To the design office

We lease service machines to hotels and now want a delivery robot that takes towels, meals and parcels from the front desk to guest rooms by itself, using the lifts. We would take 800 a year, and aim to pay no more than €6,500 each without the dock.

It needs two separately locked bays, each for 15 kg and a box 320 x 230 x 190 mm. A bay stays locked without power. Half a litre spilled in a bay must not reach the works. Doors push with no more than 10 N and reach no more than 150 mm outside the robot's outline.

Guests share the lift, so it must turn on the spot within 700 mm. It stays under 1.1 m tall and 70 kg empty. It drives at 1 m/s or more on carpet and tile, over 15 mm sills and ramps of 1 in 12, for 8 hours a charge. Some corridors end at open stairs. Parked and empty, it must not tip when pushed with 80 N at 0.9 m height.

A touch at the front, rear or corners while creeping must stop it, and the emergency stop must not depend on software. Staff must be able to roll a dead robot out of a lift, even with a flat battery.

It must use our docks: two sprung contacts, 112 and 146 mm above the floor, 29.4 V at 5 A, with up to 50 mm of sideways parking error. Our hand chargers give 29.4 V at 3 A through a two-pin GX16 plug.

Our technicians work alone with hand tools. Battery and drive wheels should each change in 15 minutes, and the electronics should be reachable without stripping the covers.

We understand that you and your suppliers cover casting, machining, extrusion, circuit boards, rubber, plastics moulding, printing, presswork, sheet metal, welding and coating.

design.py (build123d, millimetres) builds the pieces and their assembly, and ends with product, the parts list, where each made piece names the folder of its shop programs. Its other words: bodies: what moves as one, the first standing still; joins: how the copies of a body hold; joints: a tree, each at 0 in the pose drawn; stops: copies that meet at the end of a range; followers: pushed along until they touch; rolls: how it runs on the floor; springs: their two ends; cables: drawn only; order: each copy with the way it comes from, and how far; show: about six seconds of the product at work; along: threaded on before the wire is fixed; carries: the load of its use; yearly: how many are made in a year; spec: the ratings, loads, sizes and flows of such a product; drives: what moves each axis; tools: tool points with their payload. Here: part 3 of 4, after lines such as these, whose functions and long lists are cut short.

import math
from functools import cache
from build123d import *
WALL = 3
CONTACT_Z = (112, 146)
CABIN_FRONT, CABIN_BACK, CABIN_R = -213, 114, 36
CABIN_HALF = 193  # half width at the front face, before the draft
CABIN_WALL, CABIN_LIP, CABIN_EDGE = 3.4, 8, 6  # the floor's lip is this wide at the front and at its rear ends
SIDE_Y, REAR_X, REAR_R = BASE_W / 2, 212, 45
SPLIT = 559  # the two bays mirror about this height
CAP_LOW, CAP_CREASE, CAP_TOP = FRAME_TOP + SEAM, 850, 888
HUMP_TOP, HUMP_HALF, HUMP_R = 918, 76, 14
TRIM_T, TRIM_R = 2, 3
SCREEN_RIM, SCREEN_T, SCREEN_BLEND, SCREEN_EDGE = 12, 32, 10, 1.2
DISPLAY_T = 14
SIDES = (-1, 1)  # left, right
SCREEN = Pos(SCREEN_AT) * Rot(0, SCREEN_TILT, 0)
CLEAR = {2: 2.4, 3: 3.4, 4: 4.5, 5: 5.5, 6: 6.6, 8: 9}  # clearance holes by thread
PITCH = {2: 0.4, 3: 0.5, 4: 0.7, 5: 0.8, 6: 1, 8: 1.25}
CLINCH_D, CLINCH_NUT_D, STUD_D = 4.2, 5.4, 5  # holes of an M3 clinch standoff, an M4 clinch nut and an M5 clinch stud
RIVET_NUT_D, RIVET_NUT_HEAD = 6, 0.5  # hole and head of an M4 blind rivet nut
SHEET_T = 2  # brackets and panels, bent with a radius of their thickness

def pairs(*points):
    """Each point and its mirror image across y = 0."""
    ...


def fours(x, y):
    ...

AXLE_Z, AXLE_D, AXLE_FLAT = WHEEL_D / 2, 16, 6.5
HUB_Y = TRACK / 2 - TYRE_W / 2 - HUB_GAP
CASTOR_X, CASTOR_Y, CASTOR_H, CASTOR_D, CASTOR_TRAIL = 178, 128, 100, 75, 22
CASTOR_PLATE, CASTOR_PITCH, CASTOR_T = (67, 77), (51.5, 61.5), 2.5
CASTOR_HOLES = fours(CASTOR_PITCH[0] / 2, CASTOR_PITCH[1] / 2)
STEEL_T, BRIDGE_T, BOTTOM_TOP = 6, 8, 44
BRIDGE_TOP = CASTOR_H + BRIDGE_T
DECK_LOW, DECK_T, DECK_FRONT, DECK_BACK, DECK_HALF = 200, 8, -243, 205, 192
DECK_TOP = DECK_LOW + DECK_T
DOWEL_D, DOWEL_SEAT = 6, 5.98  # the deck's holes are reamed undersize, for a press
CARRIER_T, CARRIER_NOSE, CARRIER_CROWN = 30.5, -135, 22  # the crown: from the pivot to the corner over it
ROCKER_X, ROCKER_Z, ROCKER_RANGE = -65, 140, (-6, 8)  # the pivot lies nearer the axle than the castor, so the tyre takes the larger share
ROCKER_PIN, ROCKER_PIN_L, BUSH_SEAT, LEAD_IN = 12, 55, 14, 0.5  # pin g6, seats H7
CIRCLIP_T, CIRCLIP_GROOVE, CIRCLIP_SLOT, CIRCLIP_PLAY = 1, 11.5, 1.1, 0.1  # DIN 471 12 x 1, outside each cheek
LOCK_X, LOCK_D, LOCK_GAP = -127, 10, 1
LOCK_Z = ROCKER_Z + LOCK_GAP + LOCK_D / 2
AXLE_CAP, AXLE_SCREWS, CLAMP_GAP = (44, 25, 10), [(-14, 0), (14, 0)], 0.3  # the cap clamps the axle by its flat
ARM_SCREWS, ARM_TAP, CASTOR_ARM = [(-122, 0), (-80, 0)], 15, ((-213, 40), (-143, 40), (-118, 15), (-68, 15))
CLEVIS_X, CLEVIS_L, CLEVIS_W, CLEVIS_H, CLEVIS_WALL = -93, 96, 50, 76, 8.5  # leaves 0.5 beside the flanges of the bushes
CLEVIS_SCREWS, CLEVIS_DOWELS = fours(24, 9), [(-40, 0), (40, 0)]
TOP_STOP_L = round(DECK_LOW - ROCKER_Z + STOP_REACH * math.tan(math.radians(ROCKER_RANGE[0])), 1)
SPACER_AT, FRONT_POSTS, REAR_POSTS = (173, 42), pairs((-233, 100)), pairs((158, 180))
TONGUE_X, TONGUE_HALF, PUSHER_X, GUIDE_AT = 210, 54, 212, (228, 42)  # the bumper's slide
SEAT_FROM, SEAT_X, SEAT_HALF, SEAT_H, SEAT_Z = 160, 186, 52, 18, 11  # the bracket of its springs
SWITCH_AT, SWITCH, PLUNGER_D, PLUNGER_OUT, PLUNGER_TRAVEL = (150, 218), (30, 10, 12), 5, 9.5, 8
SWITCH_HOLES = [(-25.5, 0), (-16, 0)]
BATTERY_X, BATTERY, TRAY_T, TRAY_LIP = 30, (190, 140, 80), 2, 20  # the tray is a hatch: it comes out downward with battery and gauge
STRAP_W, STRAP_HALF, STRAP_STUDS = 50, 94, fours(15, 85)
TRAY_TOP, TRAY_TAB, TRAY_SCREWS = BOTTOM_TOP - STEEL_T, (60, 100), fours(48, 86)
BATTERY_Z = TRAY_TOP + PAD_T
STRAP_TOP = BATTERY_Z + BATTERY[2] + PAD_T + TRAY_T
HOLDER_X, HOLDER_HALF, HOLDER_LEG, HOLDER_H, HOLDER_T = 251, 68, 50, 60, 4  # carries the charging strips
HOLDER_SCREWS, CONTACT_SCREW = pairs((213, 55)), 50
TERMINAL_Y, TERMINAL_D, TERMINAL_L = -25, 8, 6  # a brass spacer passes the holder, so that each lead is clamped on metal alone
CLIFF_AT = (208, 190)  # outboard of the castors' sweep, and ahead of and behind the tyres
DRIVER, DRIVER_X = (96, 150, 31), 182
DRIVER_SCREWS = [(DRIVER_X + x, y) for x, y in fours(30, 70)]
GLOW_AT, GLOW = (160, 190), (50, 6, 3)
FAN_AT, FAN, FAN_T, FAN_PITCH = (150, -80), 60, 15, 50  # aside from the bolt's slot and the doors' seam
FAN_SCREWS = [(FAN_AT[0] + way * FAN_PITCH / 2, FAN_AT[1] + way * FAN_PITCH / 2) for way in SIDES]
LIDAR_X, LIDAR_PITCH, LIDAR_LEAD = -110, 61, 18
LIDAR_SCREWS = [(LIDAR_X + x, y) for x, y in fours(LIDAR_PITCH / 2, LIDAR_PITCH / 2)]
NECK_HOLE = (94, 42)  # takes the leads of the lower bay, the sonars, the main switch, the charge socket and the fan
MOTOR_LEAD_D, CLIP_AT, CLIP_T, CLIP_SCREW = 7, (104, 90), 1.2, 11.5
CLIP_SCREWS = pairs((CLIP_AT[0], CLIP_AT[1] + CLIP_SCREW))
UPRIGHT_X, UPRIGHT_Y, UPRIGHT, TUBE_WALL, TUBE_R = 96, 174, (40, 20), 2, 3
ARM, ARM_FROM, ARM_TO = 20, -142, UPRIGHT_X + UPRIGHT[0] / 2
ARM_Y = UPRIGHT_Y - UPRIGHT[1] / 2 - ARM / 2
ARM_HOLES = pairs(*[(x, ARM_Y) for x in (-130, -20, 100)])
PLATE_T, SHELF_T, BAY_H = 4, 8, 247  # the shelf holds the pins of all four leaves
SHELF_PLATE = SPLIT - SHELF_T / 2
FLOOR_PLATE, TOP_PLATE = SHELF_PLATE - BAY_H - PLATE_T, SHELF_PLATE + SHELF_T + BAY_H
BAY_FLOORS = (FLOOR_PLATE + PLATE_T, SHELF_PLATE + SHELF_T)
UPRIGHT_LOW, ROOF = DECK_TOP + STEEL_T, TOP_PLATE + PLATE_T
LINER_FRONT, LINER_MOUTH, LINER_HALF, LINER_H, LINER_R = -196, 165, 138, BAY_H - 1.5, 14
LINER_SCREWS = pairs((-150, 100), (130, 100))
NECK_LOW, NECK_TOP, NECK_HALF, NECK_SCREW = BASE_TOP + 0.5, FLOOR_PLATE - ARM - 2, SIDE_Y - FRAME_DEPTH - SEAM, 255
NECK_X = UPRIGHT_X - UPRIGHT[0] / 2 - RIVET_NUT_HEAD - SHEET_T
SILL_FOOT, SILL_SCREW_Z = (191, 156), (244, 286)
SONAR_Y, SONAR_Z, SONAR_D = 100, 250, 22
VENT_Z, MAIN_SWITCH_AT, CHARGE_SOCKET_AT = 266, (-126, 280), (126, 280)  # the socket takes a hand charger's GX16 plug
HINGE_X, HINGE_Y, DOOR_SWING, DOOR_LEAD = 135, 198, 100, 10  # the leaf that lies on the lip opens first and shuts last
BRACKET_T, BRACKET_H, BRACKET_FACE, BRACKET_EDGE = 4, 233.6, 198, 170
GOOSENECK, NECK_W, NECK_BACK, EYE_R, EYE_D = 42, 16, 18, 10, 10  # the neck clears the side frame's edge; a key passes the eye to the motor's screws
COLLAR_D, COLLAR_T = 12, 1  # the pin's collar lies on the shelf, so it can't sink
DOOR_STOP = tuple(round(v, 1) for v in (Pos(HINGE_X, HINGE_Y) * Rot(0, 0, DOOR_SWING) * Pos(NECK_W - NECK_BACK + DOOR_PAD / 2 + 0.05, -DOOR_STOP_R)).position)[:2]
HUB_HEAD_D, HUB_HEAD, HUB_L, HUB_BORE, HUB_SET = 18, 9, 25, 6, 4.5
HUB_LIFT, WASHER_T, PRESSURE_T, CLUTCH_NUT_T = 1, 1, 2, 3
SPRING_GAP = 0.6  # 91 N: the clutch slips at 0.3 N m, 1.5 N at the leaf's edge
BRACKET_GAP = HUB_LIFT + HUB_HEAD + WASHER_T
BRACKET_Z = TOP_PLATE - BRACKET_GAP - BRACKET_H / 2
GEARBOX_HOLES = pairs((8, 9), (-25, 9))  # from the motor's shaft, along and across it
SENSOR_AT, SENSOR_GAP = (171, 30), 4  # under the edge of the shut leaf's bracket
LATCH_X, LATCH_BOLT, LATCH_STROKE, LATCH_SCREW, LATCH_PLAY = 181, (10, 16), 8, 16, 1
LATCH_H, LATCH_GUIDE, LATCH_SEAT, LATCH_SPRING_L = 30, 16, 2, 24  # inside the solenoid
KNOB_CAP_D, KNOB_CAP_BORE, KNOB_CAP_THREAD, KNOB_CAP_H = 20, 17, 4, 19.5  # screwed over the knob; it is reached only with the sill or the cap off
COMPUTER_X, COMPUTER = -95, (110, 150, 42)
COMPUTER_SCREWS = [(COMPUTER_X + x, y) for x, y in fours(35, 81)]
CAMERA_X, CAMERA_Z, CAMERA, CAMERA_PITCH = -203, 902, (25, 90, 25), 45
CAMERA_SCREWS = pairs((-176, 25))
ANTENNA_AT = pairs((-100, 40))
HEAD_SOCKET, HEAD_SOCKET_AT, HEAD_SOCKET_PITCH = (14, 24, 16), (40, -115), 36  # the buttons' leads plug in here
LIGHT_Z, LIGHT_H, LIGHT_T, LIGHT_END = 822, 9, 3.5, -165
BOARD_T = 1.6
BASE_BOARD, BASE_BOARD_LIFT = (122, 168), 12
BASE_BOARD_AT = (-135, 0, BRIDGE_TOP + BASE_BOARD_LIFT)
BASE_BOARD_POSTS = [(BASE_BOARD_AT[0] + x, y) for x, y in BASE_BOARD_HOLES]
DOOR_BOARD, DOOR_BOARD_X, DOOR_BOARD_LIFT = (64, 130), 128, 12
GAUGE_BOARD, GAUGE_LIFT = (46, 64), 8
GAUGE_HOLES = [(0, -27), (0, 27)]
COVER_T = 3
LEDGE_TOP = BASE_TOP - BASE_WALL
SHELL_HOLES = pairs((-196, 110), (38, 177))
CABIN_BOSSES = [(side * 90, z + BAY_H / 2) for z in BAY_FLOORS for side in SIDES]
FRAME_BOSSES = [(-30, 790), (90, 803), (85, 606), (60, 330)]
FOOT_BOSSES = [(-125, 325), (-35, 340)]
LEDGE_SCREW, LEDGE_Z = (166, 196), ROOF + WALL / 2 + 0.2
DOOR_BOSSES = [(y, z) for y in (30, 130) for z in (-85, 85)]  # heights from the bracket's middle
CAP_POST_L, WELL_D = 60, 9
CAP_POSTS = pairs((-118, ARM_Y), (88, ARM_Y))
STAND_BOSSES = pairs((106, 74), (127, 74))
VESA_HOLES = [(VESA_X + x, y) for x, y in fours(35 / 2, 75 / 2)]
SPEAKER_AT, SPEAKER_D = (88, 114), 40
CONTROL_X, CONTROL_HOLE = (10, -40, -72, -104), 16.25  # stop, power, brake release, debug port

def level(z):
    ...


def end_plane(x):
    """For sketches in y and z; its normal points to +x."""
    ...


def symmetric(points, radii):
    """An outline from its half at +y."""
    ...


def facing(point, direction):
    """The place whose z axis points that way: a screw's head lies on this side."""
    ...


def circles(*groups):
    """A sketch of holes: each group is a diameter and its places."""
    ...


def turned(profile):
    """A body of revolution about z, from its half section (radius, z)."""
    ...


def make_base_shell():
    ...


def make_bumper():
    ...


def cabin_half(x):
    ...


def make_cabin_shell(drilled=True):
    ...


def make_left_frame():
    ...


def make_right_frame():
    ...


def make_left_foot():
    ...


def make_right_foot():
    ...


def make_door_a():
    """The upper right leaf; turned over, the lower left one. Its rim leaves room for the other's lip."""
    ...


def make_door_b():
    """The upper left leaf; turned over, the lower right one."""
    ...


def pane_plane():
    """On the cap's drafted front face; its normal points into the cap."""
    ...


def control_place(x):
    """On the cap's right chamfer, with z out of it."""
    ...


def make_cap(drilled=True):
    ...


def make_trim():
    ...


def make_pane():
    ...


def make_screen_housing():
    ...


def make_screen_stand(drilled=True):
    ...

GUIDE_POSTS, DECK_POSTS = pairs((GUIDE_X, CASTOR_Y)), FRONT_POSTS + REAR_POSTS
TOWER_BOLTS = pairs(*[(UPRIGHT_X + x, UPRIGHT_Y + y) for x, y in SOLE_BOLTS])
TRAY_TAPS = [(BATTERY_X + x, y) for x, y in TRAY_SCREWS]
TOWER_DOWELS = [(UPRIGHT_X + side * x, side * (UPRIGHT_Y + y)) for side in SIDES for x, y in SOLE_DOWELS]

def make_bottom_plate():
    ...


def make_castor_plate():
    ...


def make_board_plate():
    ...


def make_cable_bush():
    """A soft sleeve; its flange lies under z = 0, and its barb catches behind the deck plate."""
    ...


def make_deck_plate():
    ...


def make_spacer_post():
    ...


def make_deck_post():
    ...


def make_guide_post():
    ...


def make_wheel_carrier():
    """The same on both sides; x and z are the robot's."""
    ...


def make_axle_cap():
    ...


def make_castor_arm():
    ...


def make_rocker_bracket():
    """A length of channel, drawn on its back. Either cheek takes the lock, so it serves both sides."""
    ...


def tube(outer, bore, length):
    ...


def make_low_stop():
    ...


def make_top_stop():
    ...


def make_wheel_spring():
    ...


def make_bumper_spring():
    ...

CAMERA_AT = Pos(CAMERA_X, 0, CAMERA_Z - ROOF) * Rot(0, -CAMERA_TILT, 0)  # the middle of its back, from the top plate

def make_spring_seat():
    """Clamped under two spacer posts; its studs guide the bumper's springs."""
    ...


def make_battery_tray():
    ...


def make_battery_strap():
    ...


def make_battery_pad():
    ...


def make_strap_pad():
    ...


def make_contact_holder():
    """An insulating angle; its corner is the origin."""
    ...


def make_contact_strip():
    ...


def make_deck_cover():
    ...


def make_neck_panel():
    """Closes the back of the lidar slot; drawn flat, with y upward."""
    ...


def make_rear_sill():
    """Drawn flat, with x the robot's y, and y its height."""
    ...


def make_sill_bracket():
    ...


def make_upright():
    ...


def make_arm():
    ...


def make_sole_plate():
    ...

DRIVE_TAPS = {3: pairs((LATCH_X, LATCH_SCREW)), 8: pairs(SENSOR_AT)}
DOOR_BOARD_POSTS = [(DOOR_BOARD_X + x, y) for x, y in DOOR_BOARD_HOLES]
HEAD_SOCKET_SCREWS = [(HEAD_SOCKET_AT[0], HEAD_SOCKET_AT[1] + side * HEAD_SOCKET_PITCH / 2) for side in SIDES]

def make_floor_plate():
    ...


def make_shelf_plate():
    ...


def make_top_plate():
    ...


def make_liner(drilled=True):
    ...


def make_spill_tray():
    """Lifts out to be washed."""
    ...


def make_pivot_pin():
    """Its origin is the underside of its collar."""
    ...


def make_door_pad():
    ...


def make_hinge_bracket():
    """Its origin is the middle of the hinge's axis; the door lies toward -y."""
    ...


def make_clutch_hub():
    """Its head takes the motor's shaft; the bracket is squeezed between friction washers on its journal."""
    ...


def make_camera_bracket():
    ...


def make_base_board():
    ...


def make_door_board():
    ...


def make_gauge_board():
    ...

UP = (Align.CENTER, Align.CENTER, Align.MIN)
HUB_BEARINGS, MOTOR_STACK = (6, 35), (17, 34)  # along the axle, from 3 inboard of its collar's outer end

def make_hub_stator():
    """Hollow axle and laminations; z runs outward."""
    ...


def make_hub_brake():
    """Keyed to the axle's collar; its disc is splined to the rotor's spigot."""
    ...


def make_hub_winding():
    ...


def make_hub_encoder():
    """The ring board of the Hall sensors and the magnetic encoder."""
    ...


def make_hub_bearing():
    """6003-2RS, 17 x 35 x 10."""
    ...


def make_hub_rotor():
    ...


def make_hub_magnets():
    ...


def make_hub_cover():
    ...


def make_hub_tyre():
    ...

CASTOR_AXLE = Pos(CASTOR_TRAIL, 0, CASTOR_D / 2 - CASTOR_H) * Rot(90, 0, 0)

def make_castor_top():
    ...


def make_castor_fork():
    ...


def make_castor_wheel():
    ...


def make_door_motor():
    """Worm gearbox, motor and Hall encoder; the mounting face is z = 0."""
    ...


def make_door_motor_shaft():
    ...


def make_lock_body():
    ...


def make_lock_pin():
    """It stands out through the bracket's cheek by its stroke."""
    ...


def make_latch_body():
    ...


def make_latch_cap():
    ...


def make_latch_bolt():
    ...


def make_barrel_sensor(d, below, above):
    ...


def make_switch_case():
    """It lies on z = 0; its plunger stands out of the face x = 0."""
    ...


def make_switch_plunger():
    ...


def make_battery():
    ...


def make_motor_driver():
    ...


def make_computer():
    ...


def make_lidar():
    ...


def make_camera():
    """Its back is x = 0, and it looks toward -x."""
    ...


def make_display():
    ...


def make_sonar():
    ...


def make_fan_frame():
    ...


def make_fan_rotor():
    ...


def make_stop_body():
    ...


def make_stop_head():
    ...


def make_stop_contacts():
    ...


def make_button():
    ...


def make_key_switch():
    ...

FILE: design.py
def make_head_socket():
    with BuildPart() as socket:
        with BuildSketch():
            RectangleRounded(HEAD_SOCKET[0], HEAD_SOCKET_PITCH + 10, 3)
            add(circles((CLEAR[4], pairs((0, HEAD_SOCKET_PITCH / 2)))), mode=Mode.SUBTRACT)
        extrude(amount=2)
        Box(*HEAD_SOCKET, align=UP)
        with Locations((0, 0, HEAD_SOCKET[2])):
            Box(HEAD_SOCKET[0] - 4, HEAD_SOCKET[1] - 6, 4, mode=Mode.SUBTRACT)
    return socket.part


def make_debug_port():
    with BuildPart() as port:
        add(turned([(0, -22), (8, -22), (8, 0), (9.5, 0), (9, 2), (0, 2)]))
        with BuildSketch(level(2)):
            SlotOverall(8.6, 2.8)  # USB type C
        extrude(amount=-7, mode=Mode.SUBTRACT)
    return port.part


def make_charge_socket():
    """GX16 with two pins; its flange lies behind the panel, under z = 0."""
    with BuildPart() as socket:
        add(turned([(0, -7.5), (8, -7.5), (8, -2.5), (9.5, -2.5), (9.5, 0), (8, 0), (8, 11.1), (7.6, 11.5), (6.6, 11.5), (6.6, 1), (0, 1)]))
        with Locations(*on(-12, pairs((0, 3.8)))):
            Cylinder(1, 21.5, align=UP)
    return socket.part


def make_speaker():
    return turned([(0, -5.5), (10, -5.5), (10, -3), (SPEAKER_D / 2, -2), (SPEAKER_D / 2, 0), (18, 0), (6, -1.8), (0, -1)])


def make_flat(length, width, thickness):
    with BuildPart() as flat:
        Box(length, width, thickness, align=UP)
    return flat.part


def make_lip_light():
    """Follows the cabin's front and its corners."""
    def front(by):
        return symmetric([(CABIN_FRONT - by, CABIN_HALF + by), (0, cabin_half(0) + by)], (CABIN_R + by, 0))

    with BuildPart() as light:
        with BuildSketch(level(LIGHT_Z)):
            add(front(LIGHT_T))
            add(front(0), mode=Mode.SUBTRACT)
        extrude(amount=LIGHT_H)
        split(bisect_by=end_plane(LIGHT_END), keep=Keep.BOTTOM)
    return light.part


# ---------------------------------------------------------------- Standard parts
HEADS = {"ISO4762": {4: (7, 4), 6: (10, 6), 8: (13, 8)}, "ISO7380": {3: (5.7, 1.65), 4: (7.6, 2.2), 5: (9.5, 2.75), 6: (10.5, 3.3), 8: (14, 4.4)},
         "ISO10642": {3: (6.72, 1.86), 4: (8.96, 2.48), 6: (13.44, 3.72)}, "TAPPING": {3.5: (6.6, 2.9)}}


def socket_key(across, z, depth):
    with BuildPart() as key:
        with BuildSketch(level(z)):
            RegularPolygon(across / 2, 6, major_radius=False)
        extrude(amount=-depth)
    return key.part


@cache
def make_screw(kind, d, length):
    r, tip = d / 2, (2.8, 0.35) if kind == "TAPPING" else (0.1 * d, 0.4 * d)
    wide, high = HEADS.get(kind, {}).get(d, (d, 0))
    head = {"ISO4026": [(r, 0)], "ISO10642": [(r, -high), (wide / 2, 0)], "ISO4762": [(r, 0), (wide / 2, 0), (wide / 2, 0.9 * high), (0.45 * wide, high)]}.get(
        kind, [(r, 0), (wide / 2, 0), (wide / 2, 0.2 * high), (0.42 * wide, 0.6 * high), (0.25 * wide, high)])
    top = head[-1][1]
    with BuildPart() as screw:
        add(turned([(0, -length), (tip[1], -length), (r, tip[0] - length), *head, (0, top)]))
        add(socket_key(d * (0.75 if kind == "ISO4762" else 0.55), top, 0.35 * d), mode=Mode.SUBTRACT)
    return screw.part


def make_shoulder_screw(d, length, thread, reach, head, high):
    r = d / 2 - 0.01
    with BuildPart() as screw:
        add(turned([(0, -reach), (thread / 2, -reach), (thread / 2, 0), (r, 0), (r, length), (head / 2, length), (head / 2, length + high), (0, length + high)]))
        add(socket_key(d / 2, length + high, 0.55 * high), mode=Mode.SUBTRACT)
    return screw.part

def make_nut(d, across, high, collar=0):
    with BuildPart() as nut:
        with BuildSketch():
            RegularPolygon(across / 2, 6, major_radius=False)
        extrude(amount=high)
        if collar:
            Cylinder(0.45 * across, high + collar, align=UP)
        Hole(d / 2)
    return nut.part


def make_standoff(d, across, length, stud):
    with BuildPart() as standoff:
        with BuildSketch():
            RegularPolygon(across / 2, 6, major_radius=False)
        extrude(amount=length)
        with Locations((0, 0, -stud)):
            Cylinder(d / 2, stud, align=UP)
        with Locations((0, 0, length)):
            Hole(d / 2, 2 * d)
    return standoff.part


def make_cap_standoff():
    with BuildPart() as standoff:
        with BuildSketch():
            RegularPolygon(3.5, 6, major_radius=False)
        extrude(amount=CAP_POST_L)
        with Locations(facing((0, 0, 0), (0, 0, -1)), Pos(0, 0, CAP_POST_L)):
            Hole(2, 8)
    return standoff.part


def make_rivet_nut():
    r = RIVET_NUT_D / 2
    return turned([(2.35, RIVET_NUT_HEAD), (3.45, RIVET_NUT_HEAD), (3.45, 0), (r, 0), (r, -10), (2, -10), (2, -5.5), (2.35, -5.5)])


def make_cable_clip():
    """Nylon P-clip; the cable runs along y, and the screw stands at +x."""
    r = MOTOR_LEAD_D / 2
    with BuildPart() as clip:
        with BuildSketch(Plane.XZ):
            with Locations((0, r + CLIP_T)):
                Circle(r + CLIP_T)
            Rectangle(CLIP_SCREW + 5, 2 * CLIP_T, align=Align.MIN)
            with Locations((0, r + CLIP_T)):
                Circle(r, mode=Mode.SUBTRACT)
        extrude(amount=5, both=True)
        with Locations((CLIP_SCREW, 0)):
            Hole(2.2)
    return clip.part


def make_bush(bore, outer, length, flange):
    return turned([(bore / 2 + 0.02, 1), (flange / 2, 1), (flange / 2, 0), (outer / 2, 0), (outer / 2, 1.8 - length), (outer / 2 - 0.3, 1 - length), (bore / 2 + 0.02, 1 - length)])


def make_pin(d, length):
    return turned([(0, 0), (d / 2 - 0.6, 0), (d / 2, 0.6), (d / 2, length - 0.6), (d / 2 - 0.6, length), (0, length)])


def make_rocker_pin():
    """Its origin is its middle."""
    r, floor, end, groove = ROCKER_PIN / 2 - 0.01, CIRCLIP_GROOVE / 2, ROCKER_PIN_L / 2, CLEVIS_W / 2 + CIRCLIP_PLAY
    half = [(r, groove), (floor, groove), (floor, groove + CIRCLIP_SLOT), (r, groove + CIRCLIP_SLOT), (r, end - 0.4), (r - 0.4, end), (0, end)]
    return turned([(x, -z) for x, z in reversed(half)] + half)


def make_circlip():
    """DIN 471 12 x 1, as it sits in its groove."""
    inner, back, lug, gap = CIRCLIP_GROOVE / 2, 1.8, 3.3, 3.3
    with BuildPart() as ring:
        with BuildSketch():
            with Locations((0, 0.2 * back)):
                Circle(inner + 0.8 * back)
            with Locations((0, -0.6 * inner)):
                Rectangle(gap + 2 * lug, inner + lug, align=(Align.CENTER, Align.MAX))
            Circle(inner + lug, mode=Mode.INTERSECT)
            Circle(inner, mode=Mode.SUBTRACT)
            Rectangle(gap, inner + 2 * lug, align=(Align.CENTER, Align.MAX), mode=Mode.SUBTRACT)
            add(circles((1.7, [(side * (gap + lug) / 2, -6.6) for side in SIDES])), mode=Mode.SUBTRACT)  # for the pliers
        extrude(amount=CIRCLIP_T)
    return ring.part


def make_clinch_nut():
    return turned([(2, 2), (3.95, 2), (3.95, 0), (CLINCH_NUT_D / 2, 0), (CLINCH_NUT_D / 2, -0.9), (2, -0.9)])


def make_disc_spring():
    return turned([(10, 0), (10, 0.4), (5.1, 0.9), (5.1, 0.5)])


# ---------------------------------------------------------------- Where each copy lies
FLIP = Rot(180, 0, 0)
TURNS = (Rot(0, 0, 180), Location())  # front and rear, or left and right
BAYS = (Pos(0, 0, 2 * SPLIT) * FLIP, Location())  # the lower bay's drives are the upper one's, turned over
LEAVES = {"lower left": (BAYS[0], 1), "lower right": (BAYS[0], -1), "upper left": (BAYS[1], -1), "upper right": (BAYS[1], 1)}
CASTORS = dict(zip(("front left", "front right", "rear left", "rear right"), fours(CASTOR_X, CASTOR_Y)))
PLATES = (FLOOR_PLATE, SHELF_PLATE, TOP_PLATE)


def on(z, points):
    return [Pos(x, y, z) for x, y in points]


def under(z, points):
    return [Pos(x, y, z) * FLIP for x, y in points]


def each(outer, *inner):
    """The inner places, repeated at every outer one."""
    return [a * b for a in outer for b in inner]


ROCKERS = on(0, pairs((0, CASTOR_Y)))
PIVOTS = each(ROCKERS, facing((ROCKER_X, 0, ROCKER_Z), (0, 1, 0)))
LOCKS = [Location(Plane((LOCK_X, side * (CASTOR_Y + CLEVIS_W / 2), LOCK_Z), (1, 0, 0), (0, side, 0))) for side in SIDES]
AXLES = each(TURNS, Location(Plane((0, HUB_Y, AXLE_Z), (1, 0, 0), (0, 1, 0))))  # the flat lies below
SWIVELS = on(CASTOR_H, CASTORS.values())
STUDS = each(TURNS, *[facing((SEAT_X, side * GUIDE_AT[1], BOTTOM_TOP + SEAT_Z), (1, 0, 0)) for side in SIDES])
SWITCHES = each(TURNS, *on(BOTTOM_TOP, pairs(SWITCH_AT)))
STRIPS = [Location(Plane((-HOLDER_X, 0, z), (0, 1, 0), (-1, 0, 0))) for z in CONTACT_Z]
TERMINALS = each(STRIPS, Pos(TERMINAL_Y, 0, 0) * FLIP)
GAUGE_Z, DOOR_BOARD_Z = STRAP_TOP - TRAY_T + GAUGE_LIFT, TOP_PLATE + DOOR_BOARD_LIFT
MOTORS = [bay * Location(Plane((HINGE_X, side * HINGE_Y, ROOF), (0, side, 0), (0, 0, -1))) for bay, side in LEAVES.values()]
SHAFTS = [motor * Rot(0, 0, side * 90) for motor, (_, side) in zip(MOTORS, LEAVES.values())]  # flat and set screw face the doorway
HUBS = each(SHAFTS, Pos(0, 0, PLATE_T + HUB_LIFT))
CLUTCH_SPRING = HUB_HEAD + 2 * WASHER_T + BRACKET_T + PRESSURE_T
BRACKETS = [bay * Pos(HINGE_X, side * HINGE_Y, BRACKET_Z) * (FLIP if side < 0 else Location()) for bay, side in LEAVES.values()]
STOP_AT, *BUTTONS_AT, PORT_AT = [control_place(x) for x in CONTROL_X]
SILL_HOLES = [facing((REAR_X, side * SILL_FOOT[1], z), (1, 0, 0)) for side in SIDES for z in SILL_SCREW_Z]
KEY_AT = facing((REAR_X, *MAIN_SWITCH_AT), (1, 0, 0))
CHARGE_AT = facing((REAR_X - SHEET_T, *CHARGE_SOCKET_AT), (1, 0, 0))
CAMERA_PLACE = Pos(0, 0, ROOF) * CAMERA_AT
HATCH = [Pos(BATTERY_X, 0, 0)]

PLACES = {
    **dict.fromkeys(("Base shell", "Cabin shell", "Left frame", "Right frame", "Left foot", "Right foot", "Cap", "Screen stand", "Lip light"), [Location()]),
    **dict.fromkeys(("Screen housing", "Display"), [SCREEN]),
    **dict.fromkeys(("Hub stator", "Hub winding", "Hub encoder", "Hub brake", "Hub rotor", "Hub magnets", "Hub cover", "Tyre"), AXLES),
    **dict.fromkeys(("Castor top", "Castor fork"), SWIVELS),
    **dict.fromkeys(("Bumper switch", "Bumper switch plunger"), SWITCHES),
    **dict.fromkeys(("Fan frame", "Fan rotor"), on(DECK_TOP, [FAN_AT])),
    **dict.fromkeys(("Latch", "Latch bolt"), each(BAYS, Pos(LATCH_X, 0, ROOF))),
    **dict.fromkeys(("Rocker lock", "Rocker lock pin"), LOCKS),
    **dict.fromkeys(("Stop button body", "Stop button head", "Stop button contacts"), [STOP_AT]),
    **dict.fromkeys(("Door A", "Door B"), list(BAYS)),
    "Bumper": list(TURNS),
    "Trim": each([Pos(0, 0, CAP_TOP - TRIM_T / 2)], *[turn * Pos(0, 0, -TRIM_T / 2) for turn in (FLIP, Location())]),
    "Camera window": [Location(pane_plane())],

    "Bottom plate": [Pos(0, 0, BOTTOM_TOP - STEEL_T)],
    **dict.fromkeys(("Castor plate", "Board plate"), [Pos(0, 0, CASTOR_H)]),
    "Deck plate": [Pos(0, 0, DECK_LOW)],
    "Spacer post": on(BOTTOM_TOP + SHEET_T, fours(*SPACER_AT)),
    "Deck post": on(BRIDGE_TOP, DECK_POSTS),
    **dict.fromkeys(("Guide post", "Low stop"), on(BOTTOM_TOP, GUIDE_POSTS)),
    "Top stop": on(DECK_LOW - TOP_STOP_L, GUIDE_POSTS),
    "Wheel spring": on(ROCKER_Z, GUIDE_POSTS),
    "Wheel carrier": ROCKERS,
    "Guide bush": each(PIVOTS, Pos(0, 0, -CARRIER_T / 2) * FLIP, Pos(0, 0, CARRIER_T / 2)),
    "Rocker pin": PIVOTS,
    "Rocker circlip": each(PIVOTS, *[turn * Pos(0, 0, CLEVIS_W / 2 + CIRCLIP_PLAY) for turn in (FLIP, Location())]),
    "Rocker bracket": each(ROCKERS, Pos(CLEVIS_X, 0, DECK_LOW) * FLIP),
    "Bracket dowel": each(ROCKERS, *on(DECK_LOW - 6, [(CLEVIS_X + x, y) for x, y in CLEVIS_DOWELS])),
    "Bracket screw": each(ROCKERS, *on(DECK_TOP, [(CLEVIS_X + x, y) for x, y in CLEVIS_SCREWS])),
    "Rocker lock spring": each(LOCKS, Pos(0, 0, LATCH_SEAT)),
    "Lock screw": each(LOCKS, *on(2, pairs((0, LATCH_SCREW)))),
    "Castor arm": each(ROCKERS, Pos(0, 0, CASTOR_H)),
    "Arm screw": each(ROCKERS, *under(CASTOR_H, ARM_SCREWS)),
    "Axle cap": each(ROCKERS, Pos(0, 0, AXLE_Z - AXLE_FLAT)),
    "Axle screw": each(ROCKERS, *under(AXLE_Z - AXLE_FLAT - AXLE_CAP[2], AXLE_SCREWS)),
    "Hub bearing": each(AXLES, *[Pos(0, 0, z) for z in HUB_BEARINGS]),
    "Guide screw": under(BOTTOM_TOP - STEEL_T, GUIDE_POSTS),
    "Spacer foot screw": under(BOTTOM_TOP - STEEL_T, fours(*SPACER_AT)),
    "Spacer head screw": on(BRIDGE_TOP, fours(*SPACER_AT)),
    "Post screw": under(CASTOR_H, DECK_POSTS),
    "Deck screw": on(DECK_TOP, GUIDE_POSTS + DECK_POSTS),
    "Castor wheel": each(SWIVELS, CASTOR_AXLE),
    "Castor screw": each(SWIVELS, *under(-CASTOR_T, CASTOR_HOLES)),
    "Spring seat": each(TURNS, Pos(0, 0, BOTTOM_TOP)),
    "Spring stud": each(STUDS, Pos(0, 0, -SHEET_T)),
    "Bumper spring": STUDS,
    "Bumper guide": on(BOTTOM_TOP, fours(*GUIDE_AT)),
    "Switch screw": each(SWITCHES, *on(SWITCH[2], SWITCH_HOLES)),
    "Battery tray": each(HATCH, Pos(0, 0, TRAY_TOP - TRAY_T)),
    "Tray screw": under(TRAY_TOP - TRAY_T, TRAY_TAPS),
    **dict.fromkeys(("Battery pad", "Battery strap"), each(HATCH, Pos(0, 0, TRAY_TOP))),
    "Battery": each(HATCH, Pos(0, 0, BATTERY_Z)),
    "Strap pad": each(HATCH, Pos(0, 0, STRAP_TOP - TRAY_T) * FLIP),
    "Strap stud": each(HATCH, *on(TRAY_TOP - TRAY_T, STRAP_STUDS)),
    "Strap nut": each(HATCH, *on(TRAY_TOP + TRAY_T, STRAP_STUDS)),
    "Gauge standoff": each(HATCH, *on(STRAP_TOP - TRAY_T, GAUGE_HOLES)),
    "Gauge board": each(HATCH, Pos(0, 0, GAUGE_Z)),
    "Gauge screw": each(HATCH, *on(GAUGE_Z + BOARD_T, GAUGE_HOLES)),
    "Base board standoff": on(BRIDGE_TOP, BASE_BOARD_POSTS),
    "Base board": [Pos(BASE_BOARD_AT)],
    "Base board screw": on(BASE_BOARD_AT[2] + BOARD_T, BASE_BOARD_POSTS),
    "Motor driver": [Pos(DRIVER_X, 0, BRIDGE_TOP)],
    "Driver screw": on(BRIDGE_TOP + 4, DRIVER_SCREWS),
    "Contact holder": [Pos(-HOLDER_X, 0, CASTOR_H - HOLDER_T)],
    "Holder screw": each(TURNS[:1], *under(CASTOR_H - HOLDER_T, HOLDER_SCREWS)),
    "Contact strip": STRIPS,
    "Contact screw": each(STRIPS, *under(-HOLDER_T, [(way * CONTACT_SCREW, 0) for way in SIDES])),
    "Terminal spacer": TERMINALS,
    "Terminal screw": each(TERMINALS, Pos(0, 0, TERMINAL_L)),
    **dict.fromkeys(("Cliff sensor", "Cliff sensor nut"), on(BRIDGE_TOP, fours(*CLIFF_AT))),
    "Glow strip": under(CASTOR_H, pairs(GLOW_AT)),
    "Fan screw": on(DECK_TOP + FAN_T, FAN_SCREWS),
    "Cable bush": [place for side in SIDES for place in (Pos(NECK_HOLE[0], side * NECK_HOLE[1], DECK_TOP) * FLIP, Pos(UPRIGHT_X, side * UPRIGHT_Y, DECK_LOW), Pos(UPRIGHT_X, side * UPRIGHT_Y, TOP_PLATE) * FLIP)],
    "Cable clip": [Location(Plane((CLIP_AT[0], side * CLIP_AT[1], DECK_LOW), (0, side, 0), (0, 0, -1))) for side in SIDES],
    "Clip washer": under(DECK_LOW - 2 * CLIP_T, CLIP_SCREWS),
    "Clip screw": under(DECK_LOW - 2 * CLIP_T - 0.8, CLIP_SCREWS),
    "Shell standoff": on(DECK_TOP, SHELL_HOLES),
    "Deck cover": [Pos(0, 0, LEDGE_TOP)],
    "Cover screw": on(LEDGE_TOP + COVER_T, SHELL_HOLES),
    "Lidar": [Pos(LIDAR_X, 0, LEDGE_TOP + COVER_T)],
    "Lidar screw": under(LEDGE_TOP, LIDAR_SCREWS),
    "Neck panel": [Location(Plane((NECK_X, 0, NECK_LOW), (0, 1, 0), (1, 0, 0)))],
    "Neck screw": [facing((NECK_X, side * UPRIGHT_Y, NECK_SCREW), (-1, 0, 0)) for side in SIDES],
    "Sill bracket": on(DECK_TOP, pairs((0, SILL_FOOT[1]))),
    "Sill foot screw": on(DECK_TOP + SHEET_T, pairs(SILL_FOOT)),
    "Sill nut": each(SILL_HOLES, Pos(0, 0, -2 * SHEET_T) * FLIP),
    "Rear sill": [Location(end_plane(REAR_X - SHEET_T))],
    "Sill screw": SILL_HOLES,
    "Main switch": [KEY_AT],
    "Charge socket": [CHARGE_AT],
    "Charge socket nut": [CHARGE_AT * Pos(0, 0, SHEET_T)],
    "Sonar": [facing((REAR_X, side * SONAR_Y, SONAR_Z), (1, 0, 0)) for side in SIDES],
    "Sonar nut": [facing((REAR_X - SHEET_T, side * SONAR_Y, SONAR_Z), (-1, 0, 0)) for side in SIDES],

    "Sole plate": [Pos(UPRIGHT_X, side * UPRIGHT_Y, DECK_TOP) * turn for side, turn in zip(SIDES, TURNS)],
    "Upright": on(UPRIGHT_LOW, pairs((UPRIGHT_X, UPRIGHT_Y))),
    "Arm": [Pos(0, side * ARM_Y, z - RIVET_NUT_HEAD - ARM / 2) for side in SIDES for z in PLATES],
    "Rivet nut": [place for side in SIDES for place in (facing((UPRIGHT_X - UPRIGHT[0] / 2, side * UPRIGHT_Y, NECK_SCREW), (-1, 0, 0)),
                                                        *[Pos(x, side * ARM_Y, z - RIVET_NUT_HEAD) for z in PLATES for x, _ in ARM_HOLES[::2]])],
    "Tower dowel": on(UPRIGHT_LOW - 12, TOWER_DOWELS),
    "Tower bolt": on(UPRIGHT_LOW, TOWER_BOLTS),
    **{name: [Pos(0, 0, z)] for name, z in zip(("Floor plate", "Shelf plate", "Top plate"), PLATES)},
    "Plate screw": on(BAY_FLOORS[0], ARM_HOLES) + on(ROOF, ARM_HOLES),
    "Shelf screw": on(BAY_FLOORS[1], ARM_HOLES),
    "Liner": [Pos(0, 0, z) for z in BAY_FLOORS],
    "Liner screw": [place for z in BAY_FLOORS for place in on(z + WALL, LINER_SCREWS)],
    "Spill tray": [Pos(0, 0, z + WALL) for z in BAY_FLOORS],
    "Hinge bracket": BRACKETS,
    "Door motor": MOTORS,
    "Door motor shaft": SHAFTS,
    "Clutch hub": HUBS,
    "Friction washer": each(HUBS, Pos(0, 0, HUB_HEAD), Pos(0, 0, HUB_HEAD + WASHER_T + BRACKET_T)),
    "Clutch spring": each(HUBS, Pos(0, 0, CLUTCH_SPRING)),
    "Clutch washer": each(HUBS, Pos(0, 0, CLUTCH_SPRING - PRESSURE_T)),
    "Clutch nut": each(HUBS, *[Pos(0, 0, CLUTCH_SPRING + SPRING_GAP + k * CLUTCH_NUT_T) for k in (0, 1)]),  # the second locks the first
    "Hub set screw": each(HUBS, facing((HUB_HEAD_D / 2 - 0.5, 0, HUB_SET), (1, 0, 0))),
    "Pivot bush": each(MOTORS, Pos(0, 0, PLATE_T + BRACKET_GAP + BRACKET_H)),
    "Pivot pin": on(BAY_FLOORS[1], pairs((HINGE_X, HINGE_Y))),
    "Door stop pin": on(BAY_FLOORS[1], pairs(DOOR_STOP)),
    "Door pad": [bay * Pos(DOOR_STOP[0], side * DOOR_STOP[1], BAY_FLOORS[1] + COLLAR_T) for bay, side in LEAVES.values()],
    "Motor screw": each(MOTORS, *on(PLATE_T, GEARBOX_HOLES)),
    "Door screw": each(BRACKETS, *[facing((BRACKET_FACE - BRACKET_T - HINGE_X, y - HINGE_Y, z), (-1, 0, 0)) for y, z in DOOR_BOSSES]),
    **dict.fromkeys(("Door sensor", "Door sensor nut"), each(BAYS, *on(ROOF, pairs(SENSOR_AT)))),
    "Latch spring": each(BAYS, Pos(LATCH_X, 0, ROOF + LATCH_SEAT)),
    "Latch cap": each(BAYS, Pos(LATCH_X, 0, ROOF + LATCH_H)),
    "Latch screw": each(BAYS, *on(ROOF + 2, DRIVE_TAPS[3])),
    "Door board standoff": each(BAYS, *on(TOP_PLATE, DOOR_BOARD_POSTS)),
    "Door board": each(BAYS, Pos(DOOR_BOARD_X, 0, DOOR_BOARD_Z)),
    "Door board screw": each(BAYS, *on(DOOR_BOARD_Z + BOARD_T, DOOR_BOARD_POSTS)),
    "Computer": [Pos(COMPUTER_X, 0, ROOF)],
    "Computer screw": on(ROOF + 2, COMPUTER_SCREWS),
    "Camera bracket": [Pos(0, 0, ROOF)],
    "Camera bracket screw": on(ROOF + SHEET_T, CAMERA_SCREWS),
    "Depth camera": [CAMERA_PLACE],
    "Camera screw": each([CAMERA_PLACE], *[facing((SHEET_T, side * CAMERA_PITCH / 2, 0), (1, 0, 0)) for side in SIDES]),
    "Head socket": on(ROOF, [HEAD_SOCKET_AT]),
    "Socket screw": on(ROOF + 2, HEAD_SOCKET_SCREWS),

    "Frame screw": [facing((x, side * (cabin_half(x) - CABIN_WALL), z), (0, -side, 0)) for side in SIDES for x, z in FRAME_BOSSES + FOOT_BOSSES],
    "Cabin screw": [facing((LINER_FRONT + WALL, y, z), (1, 0, 0)) for y, z in CABIN_BOSSES],
    "Ledge screw": on(LEDGE_Z + WALL / 2 + 0.1, pairs(LEDGE_SCREW)),
    "Cap standoff": on(ROOF, CAP_POSTS),
    "Cap post screw": under(TOP_PLATE, CAP_POSTS),
    "Cap screw": on(ROOF + CAP_POST_L + WALL, CAP_POSTS),
    "Long stand screw": under(CAP_TOP - WALL, STAND_BOSSES[:2]),
    "Stand screw": under(CAP_TOP - WALL, STAND_BOSSES[2:]),
    "Screen screw": each([SCREEN], *under(-SCREEN_T - WALL, VESA_HOLES)),
    "Speaker": on(CAP_TOP - WALL, [SPEAKER_AT]),
    "Antenna": under(HUMP_TOP - WALL, ANTENNA_AT),
    "Power button": BUTTONS_AT[:1],
    "Brake release button": BUTTONS_AT[1:],
    "Debug port": [PORT_AT],
    "Control nut": each([STOP_AT, *BUTTONS_AT, PORT_AT], Pos(0, 0, -WALL) * FLIP) + [KEY_AT * Pos(0, 0, -SHEET_T) * FLIP],
}

SCREWS = {
    **dict.fromkeys(("Guide screw", "Spacer foot screw", "Post screw"), ("ISO7380", 6, 16)),
    **dict.fromkeys(("Gauge screw", "Base board screw", "Door board screw", "Latch screw", "Camera screw"), ("ISO7380", 3, 6)),
    **dict.fromkeys(("Computer screw", "Camera bracket screw", "Socket screw"), ("ISO7380", 4, 6)),
    **dict.fromkeys(("Contact screw", "Clip screw", "Sill screw", "Sill foot screw", "Ledge screw", "Cap screw"), ("ISO7380", 4, 8)),
    **dict.fromkeys(("Driver screw", "Holder screw"), ("ISO7380", 4, 12)),
    **dict.fromkeys(("Door screw", "Cabin screw", "Stand screw"), ("TAPPING", 3.5, 13)),
    **dict.fromkeys(("Frame screw", "Long stand screw"), ("TAPPING", 3.5, 22)),
    **dict.fromkeys(("Deck screw", "Bracket screw", "Axle screw"), ("ISO4762", 6, 20)),
    "Spacer head screw": ("ISO10642", 6, 16), "Cover screw": ("ISO10642", 4, 12), "Motor screw": ("ISO10642", 3, 8),
    "Tower bolt": ("ISO4762", 8, 16), "Castor screw": ("ISO7380", 8, 12), "Arm screw": ("ISO7380", 8, 20), "Tray screw": ("ISO7380", 5, 8),
    "Plate screw": ("ISO7380", 4, 16), "Neck screw": ("ISO7380", 4, 12), "Cap post screw": ("ISO10642", 4, 10), "Liner screw": ("ISO4762", 4, 8),
    "Fan screw": ("ISO7380", 4, 20), "Lidar screw": ("ISO7380", 3, 8), "Switch screw": ("ISO7380", 3, 16), "Screen screw": ("ISO7380", 4, 25),
    "Shelf screw": ("ISO7380", 4, 20), "Lock screw": ("ISO7380", 3, 8), "Terminal screw": ("ISO7380", 4, 10), "Hub set screw": ("ISO4026", 4, 6),
}


def placed(name, piece=None):
    piece = make_screw(*SCREWS[name]) if piece is None else piece
    return [place * piece for place in PLACES[name]]


if __name__ == "__main__":
    assembly = Compound(children=[
        *placed("Bottom plate", make_bottom_plate()),  # Bottom plate
        *placed("Castor plate", make_castor_plate()),  # Castor plate
        *placed("Board plate", make_board_plate()),  # Board plate
        *placed("Deck plate", make_deck_plate()),  # Deck plate
        *placed("Spacer post", make_spacer_post()),  # Spacer post
        *placed("Deck post", make_deck_post()),  # Deck post
        *placed("Guide post", make_guide_post()),  # Guide post
        *placed("Low stop", make_low_stop()),  # Low stop
        *placed("Top stop", make_top_stop()),  # Top stop
        *placed("Wheel spring", make_wheel_spring()),  # Wheel spring
        *placed("Wheel carrier", make_wheel_carrier()),  # Wheel carrier
        *placed("Guide bush", make_bush(ROCKER_PIN, BUSH_SEAT, 12, 20)),  # Guide bush
        *placed("Rocker bracket", make_rocker_bracket()),  # Rocker bracket
        *placed("Rocker pin", make_rocker_pin()),  # Rocker pin
        *placed("Rocker circlip", make_circlip()),  # Rocker circlip
        *placed("Rocker lock", make_lock_body()),  # Rocker lock
        *placed("Rocker lock pin", make_lock_pin()),  # Rocker lock pin
        *placed("Rocker lock spring", tube(4.5, 3.9, LATCH_SPRING_L)),  # Rocker lock spring
        *placed("Bracket dowel", make_pin(DOWEL_D, 12)),  # Bracket dowel
        *placed("Castor arm", make_castor_arm()),  # Castor arm
        *placed("Axle cap", make_axle_cap()),  # Axle cap
        *placed("Hub stator", make_hub_stator()),  # Hub stator
        *placed("Hub winding", make_hub_winding()),  # Hub winding
        *placed("Hub encoder", make_hub_encoder()),  # Hub encoder
        *placed("Hub brake", make_hub_brake()),  # Hub brake
        *placed("Hub bearing", make_hub_bearing()),  # Hub bearing
        *placed("Hub rotor", make_hub_rotor()),  # Hub rotor
        *placed("Hub magnets", make_hub_magnets()),  # Hub magnets
        *placed("Hub cover", make_hub_cover()),  # Hub cover
        *placed("Tyre", make_hub_tyre()),  # Tyre
        *placed("Castor top", make_castor_top()),  # Castor top
        *placed("Castor fork", make_castor_fork()),  # Castor fork
        *placed("Castor wheel", make_castor_wheel()),  # Castor wheel
        *placed("Bumper", make_bumper()),  # Bumper
        *placed("Bumper guide", make_shoulder_screw(6, 20, 5, 9.5, 10, 4.5)),  # Bumper guide
        *placed("Bumper spring", make_bumper_spring()),  # Bumper spring
        *placed("Spring seat", make_spring_seat()),  # Spring seat
        *placed("Spring stud", make_pin(STUD_D, 12)),  # Spring stud
        *placed("Bumper switch", make_switch_case()),  # Bumper switch
        *placed("Bumper switch plunger", make_switch_plunger()),  # Bumper switch plunger
        *placed("Battery tray", make_battery_tray()),  # Battery tray
        *placed("Battery pad", make_battery_pad()),  # Battery pad
        *placed("Battery", make_battery()),  # Battery
        *placed("Battery strap", make_battery_strap()),  # Battery strap
        *placed("Strap pad", make_strap_pad()),  # Strap pad
        *placed("Strap stud", make_pin(STUD_D, 12)),  # Strap stud
        *placed("Strap nut", make_nut(5, 8, 4.7, 1.5)),  # Strap nut
        *placed("Gauge standoff", tube(CLINCH_D, 3, GAUGE_LIFT)),  # Gauge standoff
        *placed("Gauge board", make_gauge_board()),  # Gauge board
        *placed("Base board standoff", make_standoff(3, 5.5, BASE_BOARD_LIFT, 6)),  # Base board standoff
        *placed("Base board", make_base_board()),  # Base board
        *placed("Motor driver", make_motor_driver()),  # Motor driver
        *placed("Contact holder", make_contact_holder()),  # Contact holder
        *placed("Contact strip", make_contact_strip()),  # Contact strip
        *placed("Terminal spacer", tube(TERMINAL_D, 4.3, TERMINAL_L)),  # Terminal spacer
        *placed("Cliff sensor", make_barrel_sensor(12, 16, 22)),  # Cliff sensor
        *placed("Cliff sensor nut", make_nut(12, 14, 2)),  # Cliff sensor nut
        *placed("Glow strip", make_flat(*GLOW)),  # Glow strip
        *placed("Fan frame", make_fan_frame()),  # Fan frame
        *placed("Fan rotor", make_fan_rotor()),  # Fan rotor
        *placed("Shell standoff", make_standoff(4, 7, 15, 8)),  # Shell standoff
        *placed("Base shell", make_base_shell()),  # Base shell
        *placed("Deck cover", make_deck_cover()),  # Deck cover
        *placed("Lidar", make_lidar()),  # Lidar
        *placed("Neck panel", make_neck_panel()),  # Neck panel
        *placed("Rear sill", make_rear_sill()),  # Rear sill
        *placed("Sill bracket", make_sill_bracket()),  # Sill bracket
        *placed("Sill nut", make_clinch_nut()),  # Sill nut
        *placed("Main switch", make_key_switch()),  # Main switch
        *placed("Charge socket", make_charge_socket()),  # Charge socket
        *placed("Charge socket nut", make_nut(16, 18, 2)),  # Charge socket nut
        *placed("Sonar", make_sonar()),  # Sonar
        *placed("Sonar nut", make_nut(SONAR_D, 27, 3)),  # Sonar nut
        *placed("Sole plate", make_sole_plate()),  # Sole plate
        *placed("Upright", make_upright()),  # Upright
        *placed("Arm", make_arm()),  # Arm
        *placed("Rivet nut", make_rivet_nut()),  # Rivet nut
        *placed("Cable bush", make_cable_bush()),  # Cable bush
        *placed("Cable clip", make_cable_clip()),  # Cable clip
        *placed("Clip washer", tube(9, 4.3, 0.8)),  # Clip washer
        *placed("Tower dowel", make_pin(DOWEL_D, 12)),  # Tower dowel
        *placed("Floor plate", make_floor_plate()),  # Floor plate
        *placed("Shelf plate", make_shelf_plate()),  # Shelf plate
        *placed("Top plate", make_top_plate()),  # Top plate
        *placed("Liner", make_liner()),  # Liner
        *placed("Spill tray", make_spill_tray()),  # Spill tray
        *placed("Hinge bracket", make_hinge_bracket()),  # Hinge bracket
        *placed("Clutch hub", make_clutch_hub()),  # Clutch hub
        *placed("Friction washer", tube(20, 10.2, WASHER_T)),  # Friction washer
        *placed("Clutch spring", make_disc_spring()),  # Clutch spring
        *placed("Clutch nut", make_nut(10, 14, CLUTCH_NUT_T)),  # Clutch nut
        *placed("Clutch washer", tube(20, 10.5, PRESSURE_T)),  # Clutch washer

        *placed("Pivot bush", make_bush(8, EYE_D, 5.5, 15)),  # Pivot bush
        *placed("Pivot pin", make_pivot_pin()),  # Pivot pin
        *placed("Door stop pin", make_pivot_pin()),  # Door stop pin
        *placed("Door pad", make_door_pad()),  # Door pad
        *placed("Door motor", make_door_motor()),  # Door motor
        *placed("Door motor shaft", make_door_motor_shaft()),  # Door motor shaft
        *placed("Door sensor", make_barrel_sensor(8, PLATE_T + BRACKET_GAP - SENSOR_GAP, 16)),  # Door sensor
        *placed("Door sensor nut", make_nut(8, 13, 4)),  # Door sensor nut
        *placed("Latch", make_latch_body()),  # Latch
        *placed("Latch bolt", make_latch_bolt()),  # Latch bolt
        *placed("Latch spring", tube(4.5, 3.9, LATCH_SPRING_L)),  # Latch spring
        *placed("Latch cap", make_latch_cap()),  # Latch cap
        *placed("Door board standoff", tube(CLINCH_D, 3, DOOR_BOARD_LIFT)),  # Door board standoff
        *placed("Door board", make_door_board()),  # Door board
        *placed("Door A", make_door_a()),  # Door A
        *placed("Door B", make_door_b()),  # Door B
        *placed("Computer", make_computer()),  # Computer
        *placed("Camera bracket", make_camera_bracket()),  # Camera bracket
        *placed("Depth camera", make_camera()),  # Depth camera
        *placed("Head socket", make_head_socket()),  # Head socket
        *placed("Cabin shell", make_cabin_shell()),  # Cabin shell
        *placed("Left frame", make_left_frame()),  # Left frame
        *placed("Right frame", make_right_frame()),  # Right frame
        *placed("Left foot", make_left_foot()),  # Left foot
        *placed("Right foot", make_right_foot()),  # Right foot
        *placed("Lip light", make_lip_light()),  # Lip light
        *placed("Cap standoff", make_cap_standoff()),  # Cap standoff
        *placed("Cap", make_cap()),  # Cap
        *placed("Trim", make_trim()),  # Trim
        *placed("Camera window", make_pane()),  # Camera window
        *placed("Screen stand", make_screen_stand()),  # Screen stand
        *placed("Screen housing", make_screen_housing()),  # Screen housing
        *placed("Display", make_display()),  # Display
        *placed("Speaker", make_speaker()),  # Speaker
        *placed("Antenna", make_flat(80, 20, 1)),  # Antenna
        *placed("Stop button body", make_stop_body()),  # Stop button body
        *placed("Stop button head", make_stop_head()),  # Stop button head
        *placed("Stop button contacts", make_stop_contacts()),  # Stop button contacts
        *placed("Power button", make_button()),  # Power button
        *placed("Brake release button", make_button()),  # Brake release button
        *placed("Debug port", make_debug_port()),  # Debug port
        *placed("Control nut", make_nut(16, 19, 2.5)),  # Control nut
        *placed("Guide screw"),  # Guide screw
        *placed("Spacer foot screw"),  # Spacer foot screw
        *placed("Post screw"),  # Post screw
        *placed("Gauge screw"),  # Gauge screw
        *placed("Base board screw"),  # Base board screw
        *placed("Door board screw"),  # Door board screw
        *placed("Latch screw"),  # Latch screw
        *placed("Camera screw"),  # Camera screw
        *placed("Computer screw"),  # Computer screw
        *placed("Camera bracket screw"),  # Camera bracket screw
        *placed("Contact screw"),  # Contact screw
        *placed("Neck screw"),  # Neck screw
        *placed("Sill screw"),  # Sill screw
        *placed("Liner screw"),  # Liner screw
        *placed("Ledge screw"),  # Ledge screw
        *placed("Cap screw"),  # Cap screw
        *placed("Screen screw"),  # Screen screw
        *placed("Driver screw"),  # Driver screw
        *placed("Holder screw"),  # Holder screw
        *placed("Plate screw"),  # Plate screw
        *placed("Shelf screw"),  # Shelf screw
        *placed("Lock screw"),  # Lock screw
        *placed("Cap post screw"),  # Cap post screw
        *placed("Clip screw"),  # Clip screw
        *placed("Door screw"),  # Door screw
        *placed("Frame screw"),  # Frame screw
        *placed("Cabin screw"),  # Cabin screw
        *placed("Stand screw"),  # Stand screw
        *placed("Long stand screw"),  # Long stand screw
        *placed("Spacer head screw"),  # Spacer head screw
        *placed("Cover screw"),  # Cover screw
        *placed("Motor screw"),  # Motor screw
        *placed("Deck screw"),  # Deck screw
        *placed("Tower bolt"),  # Tower bolt
        *placed("Castor screw"),  # Castor screw
        *placed("Tray screw"),  # Tray screw
        *placed("Fan screw"),  # Fan screw
        *placed("Lidar screw"),  # Lidar screw
        *placed("Switch screw"),  # Switch screw
        *placed("Bracket screw"),  # Bracket screw
        *placed("Arm screw"),  # Arm screw
        *placed("Axle screw"),  # Axle screw
        *placed("Terminal screw"),  # Terminal screw
        *placed("Sill foot screw"),  # Sill foot screw
        *placed("Socket screw"),  # Socket screw
        *placed("Hub set screw"),  # Hub set screw
    ])


# ---------------------------------------------------------------- The product
def every(*names):
    return [f"{name}-{k + 1}" for name in names for k in range(len(PLACES[name]))]


def share(k, sets, *names):
    """The copies that belong to the k-th of so many like sets: a side, a bay, a leaf."""
    return [copy for name in names for n in [len(PLACES[name]) // sets] for copy in every(name)[k * n:(k + 1) * n]]


def place_of(copy):
    name, _, number = copy.rpartition("-")
    return PLACES[name][int(number) - 1]


def point(place, at=(0, 0, 0)):
    return [round(v, 2) for v in (place * Pos(at)).position]


def way_of(place, way=(0, 0, 1)):
    return [round(v, 4) for v in (place * Pos(way)).position - place.position]


def made(material, finish, *names):
    return {name: {"folder": name.lower().replace(" ", "_"), "material": material, "finish": finish} for name in names}


def bought(what, material, finish, grams, *threads, **more):
    return {"bought": what, "material": material, "finish": finish, "grams": grams, **({"threads": list(threads)} if threads else {}), **more}


def thread(male, d, start, end, at=(0, 0), pitch=None):
    return {"male": male, "d": d, "pitch": pitch or PITCH[d], "from": [*at, start], "to": [*at, end]}


def standoff(d, across, length, stud, grams):
    return bought(f"brass standoff M{d} x {length}, male-female, stud {stud}, hexagon {across}", "brass", "brass", grams, thread(True, d, 0, -stud), thread(False, d, length, length - 2 * d))


def panel_nut(d, across, high, grams):
    return bought(f"thin panel nut M{d}x1, hexagon {across}, {high} thick, brass", "brass", "nickel", grams, thread(False, d, 0, high, pitch=1))


GREY, ORANGE, BLACK = "#b4b2b0 paint", "#e2531f paint", "#18181a plastic"
HUB_MOTOR = "hub servo motor 6.5 inch, 24 V 150 W, 5 N m, Hall sensors, 4096-count encoder and spring-applied brake 8 N m 15 W"
CASTOR = "swivel castor 75 x 25 polyurethane, on ball races, offset 22, plate 77 x 67, 75 kg"
WORM_MOTOR = "worm gear motor 24 V 10 rpm, 1 N m, 46 x 32, shaft 6 mm, with Hall encoder"
SOLENOID = "solenoid bolt 24 V 6 W, 8 mm stroke, spring return, bevelled, with hand release under a screw cap"
LOCK_SOLENOID = "solenoid locking pin 10 mm, 24 V 4 W, 8 mm stroke, extended by its spring"
MICROSWITCH = "plunger switch 30 x 10 x 12, trips after 1.5 of its 8 mm, normally closed, 1 A"
AXIAL_FAN = "fan 60 x 60 x 15, 12 V 1.2 W, 28 m3/h"
STOP_BUTTON = "emergency stop switch M16, 30 mm head, twist release, two NC contacts"
PANEL_THREAD = thread(True, 16, 0, -15, pitch=1)

PIECES = {
    **made("ABS", GREY, "Base shell", "Left frame", "Right frame", "Left foot", "Right foot", "Door A", "Door B", "Cap", "Screen housing"),
    **made("ABS", ORANGE, "Cabin shell"),
    **made("ABS", BLACK, "Screen stand"),
    **made("ABS", "#d9d8d4 plastic", "Liner"),
    **made("PP", BLACK, "Bumper"),
    **made("PP", "#d9d8d4 plastic", "Spill tray"),
    **made("acrylic", "#e2531f plastic", "Trim"),
    **made("acrylic", "#0c0c10 plastic", "Camera window"),  # a smoked grade that passes infrared
    **made("mild steel S235", "zinc steel", "Bottom plate", "Castor plate", "Board plate", "Castor arm", "Axle cap"),
    **made("mild steel S235", "black paint", "Sole plate", "Upright", "Arm"),
    **made("steel DC01", "zinc steel", "Spring seat", "Battery tray", "Battery strap", "Sill bracket"),
    **made("free-cutting steel 11SMnPb30", "zinc steel", "Spacer post", "Deck post", "Guide post"),
    **made("aluminium 6061-T6", "aluminium", "Deck plate", "Wheel carrier", "Rocker bracket", "Floor plate", "Shelf plate", "Top plate"),
    **made("aluminium 5052-H32", "aluminium", "Camera bracket"),
    **made("structural steel S355", "zinc steel", "Hinge bracket"),
    **dict.fromkeys(("Pivot pin", "Door stop pin"), made("free-cutting steel 11SMnPb30", "blackened steel", "Pivot pin")["Pivot pin"]),
    **made("aluminium 5052-H32", "black paint", "Deck cover", "Neck panel"),
    **made("aluminium 5052-H32", GREY, "Rear sill"),
    **made("spring steel", "zinc steel", "Wheel spring", "Bumper spring"),
    **made("rubber EPDM", "black rubber", "Low stop", "Top stop", "Door pad"),
    **made("TPE", "black rubber", "Cable bush"),
    **made("foam", "black foam", "Battery pad", "Strap pad"),
    **made("PVC", "dark grey plastic", "Contact holder"),
    **made("brass C260", "nickel", "Contact strip"),
    **made("brass C360", "brass", "Clutch hub"),
    **made("FR4", "green plastic", "Base board", "Door board", "Gauge board"),

    "Hub stator": bought(HUB_MOTOR, "steel", "steel", 590),
    "Hub brake": bought(HUB_MOTOR, "steel", "zinc steel", 720),
    "Hub winding": bought(HUB_MOTOR, "copper", "copper", 380),
    "Hub encoder": bought(HUB_MOTOR, "FR4", "green plastic", 6),
    "Hub bearing": bought(HUB_MOTOR, "steel", "steel", 39),
    "Hub rotor": bought(HUB_MOTOR, "aluminium", "dark grey paint", 900),
    "Hub magnets": bought(HUB_MOTOR, "NdFeB", "nickel", 135),
    "Hub cover": bought(HUB_MOTOR, "aluminium", "#cfcfcf paint", 190),
    "Tyre": bought(HUB_MOTOR, "rubber", "black rubber", 420),
    "Castor top": bought(CASTOR, "steel", "zinc steel", 153),
    "Castor fork": bought(CASTOR, "steel", "zinc steel", 194),
    "Castor wheel": bought(CASTOR, "polyurethane", "dark grey plastic", 87),
    "Door motor": bought(WORM_MOTOR, "steel", "zinc steel", 160, *[thread(False, 3, 0, -5, at) for at in GEARBOX_HOLES]),
    "Door motor shaft": bought(WORM_MOTOR, "steel", "steel", 8.6),
    "Latch": bought(SOLENOID, "steel", "zinc steel", 80, thread(True, KNOB_CAP_BORE, LATCH_H, LATCH_H + KNOB_CAP_THREAD, pitch=1)),
    "Latch bolt": bought(SOLENOID, "steel", "steel", 47),
    "Latch spring": bought(SOLENOID, "spring steel", "steel", 0.1),
    "Latch cap": bought(SOLENOID, "steel", "zinc steel", 15, thread(False, KNOB_CAP_BORE, 0, KNOB_CAP_THREAD, pitch=1)),
    "Rocker lock": bought(LOCK_SOLENOID, "steel", "zinc steel", 90),
    "Rocker lock pin": bought(LOCK_SOLENOID, "steel", "steel", 19),
    "Rocker lock spring": bought(LOCK_SOLENOID, "spring steel", "steel", 0.1),
    "Bumper switch": bought(MICROSWITCH, "PBT", BLACK, 4),
    "Bumper switch plunger": bought(MICROSWITCH, "acetal (POM)", "white plastic", 0.4),
    "Fan frame": bought(AXIAL_FAN, "PBT", BLACK, 24.4),
    "Fan rotor": bought(AXIAL_FAN, "PBT", BLACK, 16.8),
    "Stop button body": bought(STOP_BUTTON, "PA6", "yellow plastic", 5, thread(True, 16, -0.5, -9.5, pitch=1)),
    "Stop button head": bought(STOP_BUTTON, "PC", "red plastic", 6),
    "Stop button contacts": bought(STOP_BUTTON, "PBT", BLACK, 5),
    "Power button": bought("panel push button 16 mm, latching, flush, 3 A", "stainless steel", "steel", 16, PANEL_THREAD),
    "Brake release button": bought("panel push button 16 mm, momentary, flush, 3 A", "stainless steel", "steel", 16, PANEL_THREAD),
    "Main switch": bought("key switch 16 mm, two positions, 3 A", "stainless steel", "steel", 18, PANEL_THREAD),
    "Head socket": bought("keyed 8-way connector, 3 mm pitch, 5 A, with mounting ears", "PA6", BLACK, 6),
    "Terminal spacer": bought(f"brass spacer sleeve 4.3 x {TERMINAL_D} x {TERMINAL_L}", "brass", "brass", 1.8),
    "Charge socket": bought("GX aviation connector, 16 mm panel socket, 2 pins, 125 V, 7 A", "zinc alloy", "nickel", 11.7, thread(True, 16, 0, 11.5, pitch=1)),
    "Debug port": bought("USB-C panel socket, M16", "PA6", BLACK, 9, PANEL_THREAD),
    "Battery": bought("lithium-ion battery pack 25.9 V 20 Ah, 7S, with BMS protection, switch input, fuse and thermistor", "ABS", "#1f4fa3 plastic", 3400),
    "Motor driver": bought("two-channel hub servo driver 24 V, 15 A a channel, 30 A peak, CAN, with enable input", "aluminium", "black paint", 430),
    "Computer": bought("fanless computer 12 V 15 W, with CAN, 4G and Wi-Fi", "aluminium", "dark grey paint", 750),
    "Lidar": bought("360 degree lidar, 25 m, 5 V 2 W", "PC", BLACK, 190, *[thread(False, 3, 0, 6, at) for at in fours(LIDAR_PITCH / 2, LIDAR_PITCH / 2)]),
    "Depth camera": bought("stereo depth camera 90 x 25 x 25, USB 5 V 2 W", "aluminium", "dark grey paint", 72,
                           *[{"male": False, "d": 3, "pitch": PITCH[3], "from": [0, y, 0], "to": [-5, y, 0]} for _, y in pairs((0, CAMERA_PITCH / 2))]),
    "Display": bought("10.1 inch touch display with cover glass and gasket, 12 V 5 W", "glass", "#0c0c10 plastic", 520, *[thread(False, 4, -DISPLAY_T, 6 - DISPLAY_T, at) for at in VESA_HOLES]),
    "Sonar": bought("ultrasonic sensor M22, 5 V, 3.3 V serial output", "ABS", BLACK, 14, thread(True, SONAR_D, 0, -15, pitch=1)),
    "Cliff sensor": bought("photoelectric distance switch M12, NPN, 12 V", "brass", "nickel", 18, thread(True, 12, -15, 19, pitch=1)),
    "Door sensor": bought("inductive proximity switch M8, 6 mm on all metals, NPN, 24 V", "brass", "nickel", 9, thread(True, 8, -6, 13, pitch=1)),
    "Speaker": bought("loudspeaker 40 mm, 8 ohm 1 W", "steel", "black paint", 11),
    "Antenna": bought("self-adhesive flexible antenna 80 x 20, 4G and Wi-Fi", "PET", BLACK, 3),
    "Lip light": bought("violet LED strip in silicone, self-adhesive, 24 V 3 W", "silicone", "#6a3cff plastic", 18),
    "Glow strip": bought("blue LED strip in silicone, self-adhesive, 12 V 0.5 W", "silicone", "#2a4bff plastic", 2),
    "Guide bush": bought("flanged plain bush 12 x 14 x 12, flange 20, plastic", "filled pa6 with solid lubricant", "dark grey plastic", 0.94),
    "Pivot bush": bought("flanged plain bush 8 x 10 x 5.5, flange 15, plastic", "filled pa6 with solid lubricant", "dark grey plastic", 0.37),
    "Rocker pin": bought(f"hinge pin {ROCKER_PIN} g6 x {ROCKER_PIN_L}, with two circlip grooves, C45", "steel", "blackened steel", 48.5),
